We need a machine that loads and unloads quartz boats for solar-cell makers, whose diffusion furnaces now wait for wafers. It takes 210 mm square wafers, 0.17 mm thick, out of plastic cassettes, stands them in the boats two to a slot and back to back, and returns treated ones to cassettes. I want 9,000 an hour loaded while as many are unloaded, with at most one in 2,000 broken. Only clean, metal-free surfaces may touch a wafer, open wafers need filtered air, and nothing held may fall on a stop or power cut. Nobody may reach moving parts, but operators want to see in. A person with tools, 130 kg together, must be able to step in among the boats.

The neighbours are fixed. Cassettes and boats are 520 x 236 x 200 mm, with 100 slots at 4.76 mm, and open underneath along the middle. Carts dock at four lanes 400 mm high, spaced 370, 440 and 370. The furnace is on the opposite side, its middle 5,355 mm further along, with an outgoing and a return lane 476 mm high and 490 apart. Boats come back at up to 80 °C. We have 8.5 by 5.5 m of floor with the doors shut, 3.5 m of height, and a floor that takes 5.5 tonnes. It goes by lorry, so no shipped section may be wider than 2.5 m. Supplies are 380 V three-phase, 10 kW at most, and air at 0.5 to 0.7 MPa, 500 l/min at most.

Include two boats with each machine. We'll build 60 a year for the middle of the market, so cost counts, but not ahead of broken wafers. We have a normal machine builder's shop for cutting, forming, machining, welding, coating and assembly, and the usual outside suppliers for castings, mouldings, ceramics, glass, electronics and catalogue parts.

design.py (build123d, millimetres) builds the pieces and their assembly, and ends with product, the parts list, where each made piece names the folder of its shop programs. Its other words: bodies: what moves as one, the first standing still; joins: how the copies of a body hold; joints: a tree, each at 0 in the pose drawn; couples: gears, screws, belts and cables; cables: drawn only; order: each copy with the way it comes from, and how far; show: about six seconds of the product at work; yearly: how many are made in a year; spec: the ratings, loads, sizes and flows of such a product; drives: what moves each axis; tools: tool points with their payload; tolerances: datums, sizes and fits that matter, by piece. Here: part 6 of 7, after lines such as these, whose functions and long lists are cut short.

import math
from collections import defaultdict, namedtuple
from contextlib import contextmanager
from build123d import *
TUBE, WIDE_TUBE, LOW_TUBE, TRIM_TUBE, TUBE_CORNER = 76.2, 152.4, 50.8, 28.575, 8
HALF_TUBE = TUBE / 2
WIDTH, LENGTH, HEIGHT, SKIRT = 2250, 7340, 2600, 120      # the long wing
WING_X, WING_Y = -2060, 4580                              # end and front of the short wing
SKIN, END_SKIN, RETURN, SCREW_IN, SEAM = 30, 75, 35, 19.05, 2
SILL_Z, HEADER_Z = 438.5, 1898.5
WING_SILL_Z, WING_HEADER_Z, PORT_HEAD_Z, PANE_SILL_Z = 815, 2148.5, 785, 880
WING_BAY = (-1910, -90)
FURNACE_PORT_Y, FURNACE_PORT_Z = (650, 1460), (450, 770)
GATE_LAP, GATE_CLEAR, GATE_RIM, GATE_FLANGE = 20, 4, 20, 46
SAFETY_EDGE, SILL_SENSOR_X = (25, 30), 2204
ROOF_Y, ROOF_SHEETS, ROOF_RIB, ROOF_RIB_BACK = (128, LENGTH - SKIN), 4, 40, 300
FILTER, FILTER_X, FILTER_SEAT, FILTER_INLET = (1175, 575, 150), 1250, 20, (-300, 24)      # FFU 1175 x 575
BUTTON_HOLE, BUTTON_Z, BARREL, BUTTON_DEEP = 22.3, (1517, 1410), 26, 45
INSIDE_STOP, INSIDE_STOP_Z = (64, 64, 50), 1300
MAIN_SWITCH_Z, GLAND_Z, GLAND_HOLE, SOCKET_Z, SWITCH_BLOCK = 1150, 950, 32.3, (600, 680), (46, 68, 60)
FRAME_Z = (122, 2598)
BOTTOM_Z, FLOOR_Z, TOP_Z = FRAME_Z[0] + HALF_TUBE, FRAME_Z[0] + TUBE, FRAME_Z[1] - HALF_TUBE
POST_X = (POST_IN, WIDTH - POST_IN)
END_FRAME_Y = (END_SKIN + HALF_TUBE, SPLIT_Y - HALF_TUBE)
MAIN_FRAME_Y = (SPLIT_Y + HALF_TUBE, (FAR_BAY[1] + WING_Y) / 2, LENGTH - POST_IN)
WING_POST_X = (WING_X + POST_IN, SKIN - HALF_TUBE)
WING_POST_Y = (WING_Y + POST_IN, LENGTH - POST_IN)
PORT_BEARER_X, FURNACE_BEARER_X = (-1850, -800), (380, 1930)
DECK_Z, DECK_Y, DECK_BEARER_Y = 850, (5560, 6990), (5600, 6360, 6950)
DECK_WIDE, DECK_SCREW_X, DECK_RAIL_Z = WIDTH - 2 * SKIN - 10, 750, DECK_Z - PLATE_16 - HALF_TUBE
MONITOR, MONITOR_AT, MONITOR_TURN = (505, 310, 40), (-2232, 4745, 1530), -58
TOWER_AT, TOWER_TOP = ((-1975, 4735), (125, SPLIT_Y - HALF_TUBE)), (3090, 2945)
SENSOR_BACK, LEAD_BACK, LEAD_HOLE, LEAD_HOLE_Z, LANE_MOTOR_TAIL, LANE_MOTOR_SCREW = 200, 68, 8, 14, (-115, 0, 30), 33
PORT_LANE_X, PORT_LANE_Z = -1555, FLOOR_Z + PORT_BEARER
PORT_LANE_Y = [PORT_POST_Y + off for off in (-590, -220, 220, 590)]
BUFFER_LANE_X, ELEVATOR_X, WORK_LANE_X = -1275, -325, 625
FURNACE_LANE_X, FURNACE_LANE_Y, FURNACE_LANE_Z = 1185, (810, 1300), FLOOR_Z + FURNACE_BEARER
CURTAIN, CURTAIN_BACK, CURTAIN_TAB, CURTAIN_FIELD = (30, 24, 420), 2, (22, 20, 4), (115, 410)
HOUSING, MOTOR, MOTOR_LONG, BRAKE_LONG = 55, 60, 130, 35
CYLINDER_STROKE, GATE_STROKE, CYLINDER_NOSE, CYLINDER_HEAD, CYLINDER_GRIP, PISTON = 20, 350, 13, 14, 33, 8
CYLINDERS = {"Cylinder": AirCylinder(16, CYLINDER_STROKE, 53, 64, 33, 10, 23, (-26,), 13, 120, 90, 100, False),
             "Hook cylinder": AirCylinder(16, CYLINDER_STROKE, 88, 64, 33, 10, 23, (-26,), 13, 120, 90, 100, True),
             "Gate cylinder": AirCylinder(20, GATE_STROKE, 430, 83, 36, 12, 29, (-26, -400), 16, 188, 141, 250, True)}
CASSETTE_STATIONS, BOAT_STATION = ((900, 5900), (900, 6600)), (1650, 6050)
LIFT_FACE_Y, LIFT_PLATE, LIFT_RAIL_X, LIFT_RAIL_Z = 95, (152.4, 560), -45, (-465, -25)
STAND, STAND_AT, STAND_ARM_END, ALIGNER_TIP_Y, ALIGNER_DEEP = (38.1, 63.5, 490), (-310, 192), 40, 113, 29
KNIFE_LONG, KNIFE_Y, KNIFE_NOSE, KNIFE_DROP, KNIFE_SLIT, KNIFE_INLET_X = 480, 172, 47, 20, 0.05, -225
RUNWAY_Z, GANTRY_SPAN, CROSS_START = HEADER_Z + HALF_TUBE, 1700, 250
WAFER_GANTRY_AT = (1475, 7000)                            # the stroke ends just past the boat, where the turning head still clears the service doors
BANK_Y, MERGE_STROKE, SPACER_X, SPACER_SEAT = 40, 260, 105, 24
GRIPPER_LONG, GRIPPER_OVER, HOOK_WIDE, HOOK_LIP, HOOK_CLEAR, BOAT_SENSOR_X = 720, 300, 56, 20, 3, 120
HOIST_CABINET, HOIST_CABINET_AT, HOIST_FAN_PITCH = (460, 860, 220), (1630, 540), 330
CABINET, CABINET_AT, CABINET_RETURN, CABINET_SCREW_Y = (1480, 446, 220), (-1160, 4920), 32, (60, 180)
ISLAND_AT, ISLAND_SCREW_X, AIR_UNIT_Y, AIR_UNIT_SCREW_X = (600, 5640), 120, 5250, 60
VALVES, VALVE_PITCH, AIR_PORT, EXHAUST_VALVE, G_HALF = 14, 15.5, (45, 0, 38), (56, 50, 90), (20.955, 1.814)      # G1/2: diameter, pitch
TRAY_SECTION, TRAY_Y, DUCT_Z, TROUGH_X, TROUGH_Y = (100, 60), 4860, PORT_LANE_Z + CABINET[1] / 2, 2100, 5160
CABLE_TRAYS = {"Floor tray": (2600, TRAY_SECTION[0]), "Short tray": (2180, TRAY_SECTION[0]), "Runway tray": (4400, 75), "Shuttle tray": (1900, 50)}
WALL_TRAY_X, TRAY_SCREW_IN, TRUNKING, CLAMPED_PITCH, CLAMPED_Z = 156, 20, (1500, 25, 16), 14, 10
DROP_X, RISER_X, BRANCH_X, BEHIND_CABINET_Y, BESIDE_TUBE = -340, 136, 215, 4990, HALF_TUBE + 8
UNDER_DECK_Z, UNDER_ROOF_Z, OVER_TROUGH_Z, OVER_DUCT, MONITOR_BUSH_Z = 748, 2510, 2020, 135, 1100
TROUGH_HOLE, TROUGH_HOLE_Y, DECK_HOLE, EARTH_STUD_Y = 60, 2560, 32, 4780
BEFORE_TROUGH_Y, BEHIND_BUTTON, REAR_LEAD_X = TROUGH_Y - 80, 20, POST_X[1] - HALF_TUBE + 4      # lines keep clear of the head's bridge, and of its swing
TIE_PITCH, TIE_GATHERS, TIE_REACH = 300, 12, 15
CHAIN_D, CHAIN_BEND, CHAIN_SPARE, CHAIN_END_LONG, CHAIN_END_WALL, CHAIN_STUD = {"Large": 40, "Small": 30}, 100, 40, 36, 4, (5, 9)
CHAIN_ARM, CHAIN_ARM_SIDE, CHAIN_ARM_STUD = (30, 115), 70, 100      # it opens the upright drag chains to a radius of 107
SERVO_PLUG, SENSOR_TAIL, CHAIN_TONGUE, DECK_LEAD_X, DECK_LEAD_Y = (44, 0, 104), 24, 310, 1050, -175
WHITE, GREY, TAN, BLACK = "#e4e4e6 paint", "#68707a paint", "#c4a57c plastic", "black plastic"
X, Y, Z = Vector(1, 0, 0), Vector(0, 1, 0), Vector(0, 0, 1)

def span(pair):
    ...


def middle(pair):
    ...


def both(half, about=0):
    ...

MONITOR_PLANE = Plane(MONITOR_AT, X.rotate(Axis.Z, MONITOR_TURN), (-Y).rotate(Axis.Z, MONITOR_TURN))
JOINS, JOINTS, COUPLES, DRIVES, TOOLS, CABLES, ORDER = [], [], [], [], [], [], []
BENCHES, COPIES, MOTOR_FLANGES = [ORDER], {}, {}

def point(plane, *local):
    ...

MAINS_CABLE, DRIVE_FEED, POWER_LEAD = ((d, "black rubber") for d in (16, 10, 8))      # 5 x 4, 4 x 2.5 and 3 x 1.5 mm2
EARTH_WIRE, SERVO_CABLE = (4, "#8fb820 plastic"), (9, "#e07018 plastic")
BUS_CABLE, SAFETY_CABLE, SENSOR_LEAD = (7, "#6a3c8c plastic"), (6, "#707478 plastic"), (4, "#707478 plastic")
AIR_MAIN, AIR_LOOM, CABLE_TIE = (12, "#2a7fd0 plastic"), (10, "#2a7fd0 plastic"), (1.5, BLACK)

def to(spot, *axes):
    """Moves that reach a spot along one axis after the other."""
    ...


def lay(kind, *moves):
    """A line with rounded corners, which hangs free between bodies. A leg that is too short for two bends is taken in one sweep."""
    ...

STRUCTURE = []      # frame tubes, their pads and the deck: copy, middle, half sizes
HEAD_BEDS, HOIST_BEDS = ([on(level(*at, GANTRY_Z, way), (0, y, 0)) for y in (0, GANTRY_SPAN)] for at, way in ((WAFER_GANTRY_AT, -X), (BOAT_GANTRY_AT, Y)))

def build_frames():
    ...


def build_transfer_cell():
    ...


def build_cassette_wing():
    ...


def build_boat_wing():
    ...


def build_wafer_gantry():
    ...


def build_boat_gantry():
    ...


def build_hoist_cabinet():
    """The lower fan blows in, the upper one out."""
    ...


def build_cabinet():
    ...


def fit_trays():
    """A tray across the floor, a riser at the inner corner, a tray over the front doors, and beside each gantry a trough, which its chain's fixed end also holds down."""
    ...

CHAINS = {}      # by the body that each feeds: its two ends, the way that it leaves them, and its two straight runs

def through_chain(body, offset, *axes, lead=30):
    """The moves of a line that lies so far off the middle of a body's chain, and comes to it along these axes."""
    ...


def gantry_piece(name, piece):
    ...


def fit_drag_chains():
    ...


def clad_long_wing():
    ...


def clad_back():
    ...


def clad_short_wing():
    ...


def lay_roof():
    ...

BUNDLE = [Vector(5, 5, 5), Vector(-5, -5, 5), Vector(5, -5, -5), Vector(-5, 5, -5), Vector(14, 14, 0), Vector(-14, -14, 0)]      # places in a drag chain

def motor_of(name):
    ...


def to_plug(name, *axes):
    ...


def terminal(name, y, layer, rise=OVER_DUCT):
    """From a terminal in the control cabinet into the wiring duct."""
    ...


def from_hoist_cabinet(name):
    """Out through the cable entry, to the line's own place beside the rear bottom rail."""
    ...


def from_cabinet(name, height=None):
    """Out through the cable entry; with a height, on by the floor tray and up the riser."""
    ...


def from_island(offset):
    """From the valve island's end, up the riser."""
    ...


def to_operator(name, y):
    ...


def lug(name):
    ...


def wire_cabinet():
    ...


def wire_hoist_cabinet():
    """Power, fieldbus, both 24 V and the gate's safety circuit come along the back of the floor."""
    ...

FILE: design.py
def wire_supplies():
    gland, switch, inlet = (COPIES[name].plane for name in ("Mains gland-1", "Main switch block-1", "Air inlet-1"))
    inside, unit, island = POST_X[1] - HALF_TUBE - 10, COPIES["Air service unit-1"].plane, COPIES["Valve island-1"].plane
    line_side, load_side = (point(switch, 0, 0, SWITCH_BLOCK[2] / 2) + Z * z for z in both(SWITCH_BLOCK[1] / 2))
    lay(MAINS_CABLE, point(gland, 0, 0, 38), (X, line_side.X - 46), line_side)
    lay(MAINS_CABLE, *terminal("Circuit breakers-1", TRAY_Y, -10, OVER_DUCT + 40), (X, DROP_X), (Z, FLOOR_Z + 12), (X, WIDTH - SKIN / 2), (Z, load_side.Z + 80), *to(load_side, Y, X, Z))
    cabinet_lug, frame_lug, wing_lug, end_lug, lid_lug, panel_lug = map(lug, (*(f"Earth stud-{k}" for k in range(1, 5)), "Earth weld stud-1", "Earth weld stud-3"))
    lay(EARTH_WIRE, cabinet_lug + X * 7, (X, cabinet_lug.X + 250), *to(lid_lug + X * 7, Y, X))
    lay(EARTH_WIRE, panel_lug - Z * 7, panel_lug - Z * 60, *(frame_lug + Vector(7, 0, z) for z in (60, 0)))
    lay(EARTH_WIRE, point(gland, 0, -4, 38), (X, frame_lug.X), *to(frame_lug - Y * 7, Z, Y))
    lay(EARTH_WIRE, *terminal("Terminal row-1", TRAY_Y + 12, 18), (X, DROP_X), (Z, FLOOR_Z + 4), (X, inside), *to(frame_lug + Y * 7, Z, X, Y))
    lay(EARTH_WIRE, *terminal("Terminal row-1", TRAY_Y + 24, 18), (X, cabinet_lug.X), (Y, CABINET_AT[1] - 135), *to(cabinet_lug - Y * 13, Z, Y))
    lay(EARTH_WIRE, *from_cabinet("Terminal row-1"), (Z, FLOOR_Z + 80), *to(wing_lug - X * 7, Y, Z, X))
    lay(EARTH_WIRE, wing_lug + X * 7, (X, POST_X[0] + HALF_TUBE + 5), *to(end_lug + X * 7, Y, X))
    for socket, source in (("Host socket-1", "Computer-1"), ("Handshake socket-1", "Controller-1")):
        plug = point(COPIES[socket].plane, 0, 0, -BARREL)
        lay(BUS_CABLE, *from_cabinet(source), (Z, FLOOR_Z + 26), (X, inside), *to(plug, Z, Y, X))
    lay(AIR_MAIN, point(inlet, 0, 0, -BARREL), (X, POST_X[1] - 130), point(unit, 160, *AIR_PORT[1:]), point(unit, *AIR_PORT))
    valve, branch = COPIES["Exhaust valve-1"].plane, point(unit, -33, 25, AIR_PORT[2])
    lay(AIR_MAIN, point(valve, 0, 0, EXHAUST_VALVE[2]), (Y, DECK_Y[0] - 8), (Z, DECK_RAIL_Z), (X, ISLAND_AT[0] + 500), *(point(island, 90, y, 19) for y in (-200, -45)))
    lay(AIR_MAIN, branch, (Z, UNDER_DECK_Z - 130), *to(point(island, 60, -45, 19), X, Z, Y))
    lay(SAFETY_CABLE, *from_cabinet("Safety relay-1"), (Z, FLOOR_Z + 34), (X, inside), (Z, SILL_Z + 110), *to(point(valve, 0, EXHAUST_VALVE[1] / 2, EXHAUST_VALVE[2] / 2), Y, X, Z))
    lay(BUS_CABLE, *from_cabinet("Terminal row-1", DECK_Z + 19), *to(point(island, -110, 30, 19), Y, X))


def wire_lanes():
    """Each string of lane motors is looped from one to the next; each light curtain's sender is fed from its receiver."""
    port_x, furnace_x, curtain_x = PORT_BEARER_X[1] - BESIDE_TUBE, FURNACE_BEARER_X[1] - BESIDE_TUBE, PORT_BEARER_X[0] + BESIDE_TUBE

    def over_bearer(x):
        return [*from_cabinet("Terminal row-1"), (Y, BEHIND_CABINET_Y), (Z, PORT_LANE_Z + 6), (X, x), (Y, BEHIND_CABINET_Y + 120)]

    strings = ((("buffer lane", "port lane 1", "port lane 2"), over_bearer(port_x), port_x, PORT_LANE_Z - 20),
               (("port lane 3", "port lane 4"), over_bearer(port_x), port_x, PORT_LANE_Z - 30),
               (("work lane 1", "work lane 2"), [*from_cabinet("Terminal row-1", UNDER_DECK_Z), (Y, DECK_BEARER_Y[0] + 30)], DECK_LEAD_X, UNDER_DECK_Z),
               (("furnace lane", "return lane"), from_hoist_cabinet("Terminal row-2")[:4], furnace_x, FURNACE_LANE_Z - 20))
    for names, feed, x, z in strings:
        tails = [point(motor_of(name).plane, *LANE_MOTOR_TAIL) for name in names]
        lay(BUS_CABLE, *feed, (X, x), (Z, z), *to(tails[0] - Y * 18, Y, Z, X))
        for tail, following in zip(tails, tails[1:]):
            lay(BUS_CABLE, tail - Y * 8, (X, x), (Z, following.Z if following.Z < tail.Z else z), *to(following - Y * 18, Y, Z, X))
    for k in range(1, len(PORT_LANE_Y) + 1):
        receiver, sender = (point(COPIES[f"Light curtain {end}-{k}"].plane, CURTAIN[0] / 2, side * (CURTAIN_BACK + CURTAIN[1] / 2), 30) for end, side in (("receiver", -1), ("sender", 1)))
        lay(SAFETY_CABLE, *from_cabinet("Safety relay-1"), (Y, BEHIND_CABINET_Y + 10), (Z, PORT_LANE_Z + 6 * k), (X, curtain_x), (Z, PORT_LANE_Z - 60 + 6 * k), *to(receiver + Z * 15, Y, Z, X))
        lay(SENSOR_LEAD, receiver, (X, curtain_x - 5), (Z, PORT_LANE_Z - 15), *to(sender, Y, Z, X))
    for k, name in enumerate(("furnace lane", "return lane"), 1):
        socket = point(motor_of(name).plane, *LANE_MOTOR_TAIL) + Vector(50, 0, -27)
        lay(SENSOR_LEAD, point(COPIES[f"Sill sensor-{k}"].plane, -6, 0, 12), (X, POST_X[1] - HALF_TUBE + 10), (Z, FURNACE_LANE_Z - 60), *to(socket, X, Y, Z))


def wire_deck():
    island, back_port = COPIES["Valve island-1"].plane, (-CYLINDERS["Cylinder"].long, 0, 22)
    valves = [point(island, VALVE_PITCH * ((VALVES - 1) / 2 - k), 40, 46) for k in range(6)]
    for k, (name, (x, y)) in enumerate(zip(("cassette 1", "cassette 2", "boat"), (*CASSETTE_STATIONS, BOAT_STATION))):
        under = [(Y, DECK_BEARER_Y[0] - 30 + 20 * k), (X, x + 136 + 12 * k), (Y, y + LIFT_FACE_Y)]
        lay(SERVO_CABLE, *from_cabinet("Servo drive-1", UNDER_DECK_Z), *under, *to_plug(f"{name} comb", Z, Y))
        home = point(COPIES[f"Home sensor-{k + 1}"].plane, 0, 0, SENSOR_TAIL)
        lay(SENSOR_LEAD, *from_cabinet(f"home {k + 1}", UNDER_DECK_Z - 8), *under[:2], *to(home + Y * 30, Y, Z, X), home)
        behind = y + STAND_AT[1] + STAND[1] / 2 + 8
        ports = [point(motor_of(f"{name} aligner").plane, *back_port)]
        ports.append(point(COPIES["Air knife-1"].plane, KNIFE_INLET_X, 15, -KNIFE_DROP) if name == "boat" else point(motor_of(f"{name} clamp").plane, *back_port))
        sensor = point(COPIES[f"Wafer sensor-{k + 1}"].plane, 0, 0, 16) + Y * 6
        starts = (valves.pop(0), valves.pop(0), point(island, -60 - 17 * k, 45, 19))
        for kind, side, start, port in zip((AIR_LOOM, AIR_LOOM, SENSOR_LEAD), (-6, 6, 14), starts, (*ports, sensor)):
            lane = 28 * k + side
            lay(kind, start, (Y, ISLAND_AT[1] + 72), (X, ISLAND_AT[0] + 170), Vector(ISLAND_AT[0] + 250, ISLAND_AT[1] + 30 - lane, DECK_Z + 6), (X, WORK_LANE_X + 643 + lane / 2), (Y, behind + 30 + side),
                (X, x + STAND_AT[0] + side), *to(port, Z, X, Y))
    lay(SERVO_CABLE, *from_cabinet("Servo drive-1"), (Z, FLOOR_Z + 40), (X, POST_X[1] - BESIDE_TUBE), (Z, SILL_Z - 120), (Y, MAIN_FRAME_Y[1] - 100),
        *through_chain("boat shuttle", Vector(), X, Z), *to_plug("boat shuttle", Y, Z, X))


def wire_elevator():
    mast, platform, hung = COPIES["Elevator mast-1"].plane.origin, COPIES["Elevator platform-1"].plane, CHAINS["elevator lift"][0]
    lay(SERVO_CABLE, *from_cabinet("Servo drive-2"), *to_plug("elevator traverse", Z, Y, X))
    to_lane = [(Z, hung.Z + 200), *through_chain("elevator lift", Vector()), (Z, platform.origin.Z + 210), *to(point(motor_of("elevator lane").plane, -90, 27, 30), X, Y, Z)]
    for kind, source, end, offset in zip((SERVO_CABLE, BUS_CABLE), ("Servo drive-2", "Terminal row-1"), (to_plug("elevator lift", Z, Y, X), to_lane), BUNDLE):
        lay(kind, *from_cabinet(source, OVER_TROUGH_Z + offset.Z), (Y, BEFORE_TROUGH_Y), *to(CHAINS["elevator traverse"][0] + offset, X), (Y, TROUGH_Y + 100),
            *through_chain("elevator traverse", offset, Z), (Y, mast.Y - TUBE + offset.Y), (X, mast.X + WIDE_TUBE / 2 + 6), (Z, RUNWAY_Z), (Y, hung.Y + offset.Y), *end)


def wire_gantry(name, plane, cross_name, servo, feed, ends):
    """Three drag chains lead to the ram. feed gives a line's way to the first; ends are the lines that go on from the last: kind, source, moves."""
    along, across = plane.x_dir, plane.y_dir
    tow, ram = gantry_piece(name, "Tow arm"), COPIES[f"{name.title()} ram-1"]
    on_ram = CHAINS[ram.body][1] + Z * 90 + along * (CHAIN_ARM_STUD - 40) - tow.plane.x_dir * 53
    lines = [(SERVO_CABLE, servo, 1, to_plug(cross_name, across, along, Z)), (SERVO_CABLE, servo, 2, to_plug(ram.body, along, Z, across))]
    for (kind, source, stages, end), offset in zip([(kind, source, 3, end) for kind, source, end in ends] + lines, BUNDLE):
        legs = ([*feed(source, offset), *through_chain(tow.body, offset, Z), *to(CHAINS[cross_name][0] + offset, along)],
                [*through_chain(cross_name, offset, Z), *to(CHAINS[ram.body][0] + offset, across, along)],
                [*through_chain(ram.body, offset), *to(on_ram + offset, Z), on_ram + offset])
        lay(kind, *(move for leg in legs[:stages] for move in leg), *end)


def up_the_riser(source, offset):
    """From a device in the cabinet or, without one, from the valve island."""
    return from_cabinet(source, OVER_TROUGH_Z + 30 + offset.Z) if source else from_island(offset)


def to_head_trough(source, offset):
    return [*up_the_riser(source, offset), (Y, TROUGH_Y - 150 + offset.Y), (X, offset.X - 20), (Y, TROUGH_Y + offset.Y)]


def to_hoist_trough(source, offset):
    """Hoses come over the middle frame; the hoist's own cables climb the post at the split, and pass through the trough's floor."""
    if source:
        return [*from_hoist_cabinet(source), (Y, END_FRAME_Y[1] + offset.Y), (Z, HEADER_Z - TUBE), (X, TROUGH_X + offset.X), (Y, TROUGH_HOLE_Y)]
    return [*from_island(offset), (Y, MAIN_FRAME_Y[1] + 18 + offset.Y), (Z, RUNWAY_Z + 12 + offset.Z), (X, TROUGH_X + offset.X), (Y, TROUGH_HOLE_Y + 60)]


def wire_gantries():
    flange, clamp, slide = COPIES["Head plate-1"].plane, COPIES["Cable clamp-1"].plane, motor_of("bank merge").plane
    ejector_b, ejector_a = (point(COPIES[f"Vacuum ejector-{k}"].plane, 0, 0, 54) for k in (1, 2))
    loops = [[*to(point(flange, 40, y, 250), Z, Y, X), "head turn", point(clamp, -55, y, 110), *to(point(clamp, 55, y, CLAMPED_Z), Z, X)] for y in (-CLAMPED_PITCH, 0, CLAMPED_PITCH)]
    round_plate = to(point(flange, 140, 170, 0), X, Y)
    head = ((SERVO_CABLE, "Servo drive-3", [*to(point(flange, 0, 70, 150), Y, X, Z), point(flange, 0, MOTOR / 2, 150)]),
            (SERVO_CABLE, "Servo drive-2", [*loops[1], *round_plate, *to(point(slide, 0, MERGE_STROKE + 170, -18), Z, X, Y)]),
            (AIR_LOOM, None, [*loops[2], *round_plate, *to(ejector_a - X * 60, Z, X, Y), ejector_a]),
            (AIR_LOOM, None, [*loops[0], (Z, clamp.origin.Z + 50), "bank merge", ejector_b + Vector(45, 0, 110), *to(ejector_b, Z, X)]))
    wire_gantry("head", HEAD_BEDS[0], "head y", "Servo drive-3", to_head_trough, head)
    lay(SERVO_CABLE, *from_cabinet("Servo drive-3", OVER_TROUGH_Z - 12), (Y, BEFORE_TROUGH_Y), (X, POST_X[0] + 28), (Y, TROUGH_Y + 130), (Z, RUNWAY_Z + 5),
        (Y, WAFER_GANTRY_AT[1] - TUBE), *to_plug("head x", Z, X, Y))

    beam = COPIES["Gripper beam-1"].plane
    hooks = [(AIR_LOOM, None, [*to(point(beam, 0, -65, 60), Z, Y), *to(point(motor_of(name).plane, -26, 0, 16) - Y * 32, X, Z, Y)]) for name in ("near hook", "far hook")]
    plug = point(COPIES["Boat sensor-1"].plane, 0, 0, -SENSOR_TAIL)
    hooks.append((SENSOR_LEAD, None, [*to(point(beam, 0, -50, 45), Z, Y), *to(point(beam, GRIPPER_LONG / 2 + 20, 0, 10), X, Z, Y), *to(plug, X, Z)]))
    wire_gantry("hoist", HOIST_BEDS[0], "hoist x", "Servo drive-4", to_hoist_trough, hooks)
    lay(SERVO_CABLE, *to_hoist_trough("Servo drive-4", BUNDLE[-1]), *through_chain("hoist y", BUNDLE[-1], Z), (Y, COPIES["Tow arm-3"].plane.origin.Y - TUBE), *to_plug("hoist y", Z, Y, X))
    gate_port = point(motor_of("furnace gate").plane, -CYLINDERS["Gate cylinder"].long, 0, 18)
    lay(AIR_LOOM, *to_hoist_trough(None, BUNDLE[3]), (Y, TROUGH_HOLE_Y - 18), (Z, HEADER_Z - BESIDE_TUBE), (X, POST_X[1] - BESIDE_TUBE - 16), (Y, END_FRAME_Y[1] - 120),
        (X, gate_port.X), (Y, gate_port.Y + TUBE), *to(gate_port + Z * 80, Z, Y), gate_port)
    edge = point(COPIES["Safety edge-1"].plane, -(span(FURNACE_PORT_Y) + GATE_LAP) / 2, 0, SAFETY_EDGE[1] / 2)
    sag = edge + Vector(0, -60, -GATE_STROKE / 2)
    lay(SAFETY_CABLE, *from_hoist_cabinet("Terminal row-2"), (Z, edge.Z + GATE_STROKE), (X, edge.X), (Z, sag.Z + 60), "furnace gate", sag + Z * 60, (Z, edge.Z), edge)


def corners_of(start, moves):
    spots = [start]
    for axis, value in moves:
        spots.append(spots[-1] + axis * (value - spots[-1].dot(axis)))
    return spots

def guard_lead(name, port):
    """From a port of a lock or button into the tray or trunking that runs over it."""
    plane, lock = COPIES[name].plane, name.startswith("Guard lock")
    start, onward = point(plane, port, *((-20, -45) if lock else (0, -BUTTON_DEEP))), plane.x_dir * math.copysign(1, port)

    def over_rim(axis, outside, inside, rim, floor):
        return corners_of(start, [(axis, outside), (Z, rim), *to(start + onward * 50, onward), (axis, inside), (Z, floor)])

    if name.startswith("Inside"):
        return corners_of(point(plane, port, INSIDE_STOP[1] / 2, 12), [(Z, HEADER_Z - TUBE), (X, WALL_TRAY_X - 44), (Z, OVER_TROUGH_Z - 12), (Y, start.Y - 10 * port), (X, WALL_TRAY_X - 28), (Z, RUNWAY_Z + 5)])
    if plane.z_dir.Y > 0.5:
        return corners_of(start, [(Y, MAIN_FRAME_Y[2] - BESIDE_TUBE), (X, REAR_LEAD_X)])
    if plane.z_dir.Y < -0.5:
        wall, header, centre = (END_FRAME_Y[0], HEADER_Z, WIDTH / 2) if start.Y < WING_Y else (WING_POST_Y[0], WING_HEADER_Z, middle(WING_BAY))
        if abs(start.X - centre) < TRUNKING[0] / 2:
            return over_rim(Y, wall + HALF_TUBE + TRUNKING[2] + 6, wall + BESIDE_TUBE, header + 2 * TRUNKING[1], header)
        return corners_of(start, [(Y, wall + BESIDE_TUBE), (Z, header + port)])
    if start.Y < MAIN_FRAME_Y[1]:
        tray = WALL_TRAY_X if start.X < WIDTH / 2 else TROUGH_X
        return over_rim(X, tray - 44, tray - 28, OVER_TROUGH_Z - 12, RUNWAY_Z + 5)
    up_the_mullion = [] if lock else [(X, start.X - BEHIND_BUTTON), (Z, HEADER_Z - HALF_TUBE - 20)]
    return corners_of(start, [*up_the_mullion, (X, REAR_LEAD_X), (Z, HEADER_Z - HALF_TUBE - 20)])


def wire_guards():
    """Locks, buttons and stops are looped from one to the next, in two strings."""
    in_tray, over_rim, end_wall, past_tray = RUNWAY_Z + 5, OVER_TROUGH_Z - 12, END_FRAME_Y[0] + BESIDE_TUBE, MAIN_FRAME_Y[1] + BESIDE_TUBE + 20
    near, far = both(TRUNKING[0] / 2 + 12, WIDTH / 2)
    corners = {"Guard lock-3": [(Y, end_wall), (Z, over_rim), (X, near), (Z, HEADER_Z)],
               "Emergency stop-2": [(X, far), (Z, over_rim), (X, TROUGH_X - 28), (Z, in_tray)],
               "Emergency stop-3": [(Y, past_tray), (X, POST_X[1] - BESIDE_TUBE), (Z, HEADER_Z - HALF_TUBE - 20)]}
    long_wing = ("Inside emergency stop-2", "Guard lock-8", "Stop button-2", "Start button-2", "Guard lock-7", "Inside emergency stop-1", "Guard lock-6", "Stop button-1", "Start button-1",
                 "Guard lock-5", "Guard lock-3", "Guard lock-4", "Emergency stop-2", "Emergency stop-3", "Guard lock-9", "Stop button-3", "Start button-3", "Guard lock-10", "Guard lock-11")
    for names, height, feed in ((long_wing, in_tray, [(Y, past_tray + 60), (X, WALL_TRAY_X - 28)]),
                                (("Guard lock-2", "Guard lock-1"), WING_HEADER_Z - 5, [(Y, WING_POST_Y[0] + BESIDE_TUBE)])):
        lay(SAFETY_CABLE, *from_cabinet("Terminal row-1", height), *feed, *guard_lead(names[0], -5)[::-1])
        for name, following in zip(names, names[1:]):
            out, back = guard_lead(name, 5), guard_lead(following, -5)
            if (out[0] - back[0]).length < 140:      # close neighbours
                out, back = out[:2], back[:2]
            lay(SAFETY_CABLE, *out, *corners.get(following, []), *back[::-1])
    lay(SAFETY_CABLE, *to_operator("Safety relay-1", BEHIND_CABINET_Y + 20), *to(point(COPIES["Emergency stop-1"].plane, 0, 0, -BUTTON_DEEP), Z, Y, X))


def wire_roof_and_monitor():
    def by_wall_tray(source, x):
        return [*from_cabinet(source, RUNWAY_Z + 14), (Y, WING_Y + x), (X, x)]

    tall, short = (Vector(x, y, FRAME_Z[1]) for x, y in TOWER_AT)
    lay(SAFETY_CABLE, *from_cabinet("tower 1", WING_HEADER_Z + 9), (Y, WING_POST_Y[0] + BESIDE_TUBE), (X, WING_POST_X[0] + BESIDE_TUBE), (Z, UNDER_ROOF_Z - 160), Vector(tall.X, tall.Y, UNDER_ROOF_Z - 20), tall)
    lay(SAFETY_CABLE, *by_wall_tray("tower 2", short.X), *to(short, Y, Z))
    fans = [copy.plane for copy in COPIES.values() if copy.piece == "Filter fan unit"]
    for k, (fan, bush_number) in enumerate(zip((fans[0], *fans[2:]), (2, 3, 4, 4))):
        bush = COPIES[f"Cable bush-{bush_number}"].plane.origin + Y * 4 * (-1) ** k
        if bush.Y < TRAY_Y:
            way = [*by_wall_tray("Circuit breakers-1", WALL_TRAY_X + 9 * k), (Y, bush.Y), (Z, UNDER_ROOF_Z)]
        else:
            way = [*from_cabinet("Circuit breakers-1", UNDER_ROOF_Z + 9 * k), (Y, TRAY_Y + TRAY_SECTION[0]), (X, bush.X), (Y, bush.Y)]
        inlet = point(fan, math.copysign(FILTER[1] / 2, bush.X - fan.origin.X), *FILTER_INLET)
        lay(POWER_LEAD, *way, (X, bush.X), *to(inlet, Z, Y, X))
    lay(POWER_LEAD, point(fans[0], 0, FILTER[0] / 2, ROOF_RIB + 10), point(fans[1], 0, -FILTER[0] / 2, ROOF_RIB + 10))
    for kind, source, x, off in ((SAFETY_CABLE, "Terminal row-1", -90, Vector(0, -4, -3)), (BUS_CABLE, "Computer-1", -110, Vector(0, 4, -3)), (SENSOR_LEAD, "Computer-1", -130, Vector(0, 0, 5))):
        socket = point(MONITOR_PLANE, x, -MONITOR[1] / 2 + 35, -30)      # 24 V, video and USB
        lay((kind[0], BLACK), *to_operator(source, BEHIND_CABINET_Y + off.Y), (Z, MONITOR_BUSH_Z + off.Z), (X, WING_X - 20), "monitor arm", socket - Z * 80, socket)


def gap_between(box, other):
    """A box is its ranges along x, y and z."""
    return math.hypot(*(max(a[0] - b[1], b[0] - a[1], 0) for a, b in zip(box, other)))


def box_round(*boxes):
    return [(min(ends[0] for ends in ranges), max(ends[1] for ends in ranges)) for ranges in zip(*boxes)]


def straight_runs():
    """Body, diameter, axis and box of each stretch of a line that runs along an axis."""
    for cable in CABLES:
        for (body, start, way), (next_body, end, next_way) in zip(cable["through"], cable["through"][1:]):
            if body == next_body and way == next_way and 1 in map(abs, way):
                yield body, cable["d"], [*map(abs, way)].index(1), [sorted((a, b)) if along else both(cable["d"] / 2, a) for a, b, along in zip(start, end, way)]


def open_bundles():
    """Sections, at an even pitch, through the lines that lie together outside trays, cabinets and chains."""
    rooms = {"Wall trunking": TRUNKING, "Control cabinet": (*CABINET[:2], -CABINET[2]), "Hoist cabinet": (*HOIST_CABINET[:2], -HOIST_CABINET[2]),
             **{name: (*size, TRAY_SECTION[1]) for name, size in CABLE_TRAYS.items()}}
    guided, bundles = [box for _, d, _, box in straight_runs() if d in CHAIN_D.values()], defaultdict(list)
    for copy in COPIES.values():
        if copy.piece in rooms:
            long, wide, deep = rooms[copy.piece]
            guided.append([sorted(ends) for ends in zip(point(copy.plane, -long / 2, -wide / 2, 0), point(copy.plane, long / 2, wide / 2, deep))])
    for body, d, axis, box in straight_runs():
        for place in range(math.ceil(box[axis][0] / TIE_PITCH) * TIE_PITCH, math.floor(box[axis][1]), TIE_PITCH):
            section, here = [*box[:axis], (place, place), *box[axis + 1:]], bundles[body, axis, place]
            if all(gap_between(section, room) > TIE_GATHERS for room in guided):
                near = [bundle for bundle in here if gap_between(section, box_round(*bundle)) <= TIE_GATHERS]
                here[:] = [bundle for bundle in here if bundle not in near] + [sum(near, [section])]
    return [(body, axis, bundle) for (body, axis, _), here in bundles.items() for bundle in here]


def tie_lines():      # the ties' heads and adhesive mounts are not drawn
    """A tie gathers each bundle, and holds it to the frame where that is within reach."""
    members = [[both(h, c) for c, h in zip(centre, half)] for _, centre, half in STRUCTURE]
    for body, axis, bundle in open_bundles():
        box = box_round(*bundle)
        member = min(members, key=lambda other: gap_between(box, other))
        if body == "frame" and gap_between(box, member) < TIE_REACH and member[axis][0] < box[axis][0] < member[axis][1]:
            box = [(b[1] + CABLE_TIE[0] if middle(a) > b[1] else a[0], b[0] - CABLE_TIE[0] if middle(a) < b[0] else a[1]) for a, b in zip(box, member)]
        elif len(bundle) == 1:
            continue
        centre = Vector(*map(middle, box))
        u, v = (way * (span(ends) + CABLE_TIE[0]) / 2 for way, ends in zip((X, Y, Z), box) if span(ends))
        lay(CABLE_TIE, body, centre + u, centre + u + v, centre - u + v, centre - u - v, centre + u - v, centre + u)


build_frames()
fit_trays()
build_transfer_cell()
build_cassette_wing()
build_boat_wing()
build_wafer_gantry()
build_boat_gantry()
fit_drag_chains()
build_cabinet()
build_hoist_cabinet()
clad_short_wing()
clad_long_wing()
clad_back()
lay_roof()
wire_supplies()
wire_lanes()
wire_deck()
wire_elevator()
wire_gantries()
wire_guards()
wire_roof_and_monitor()
wire_hoist_cabinet()
wire_cabinet()
tie_lines()
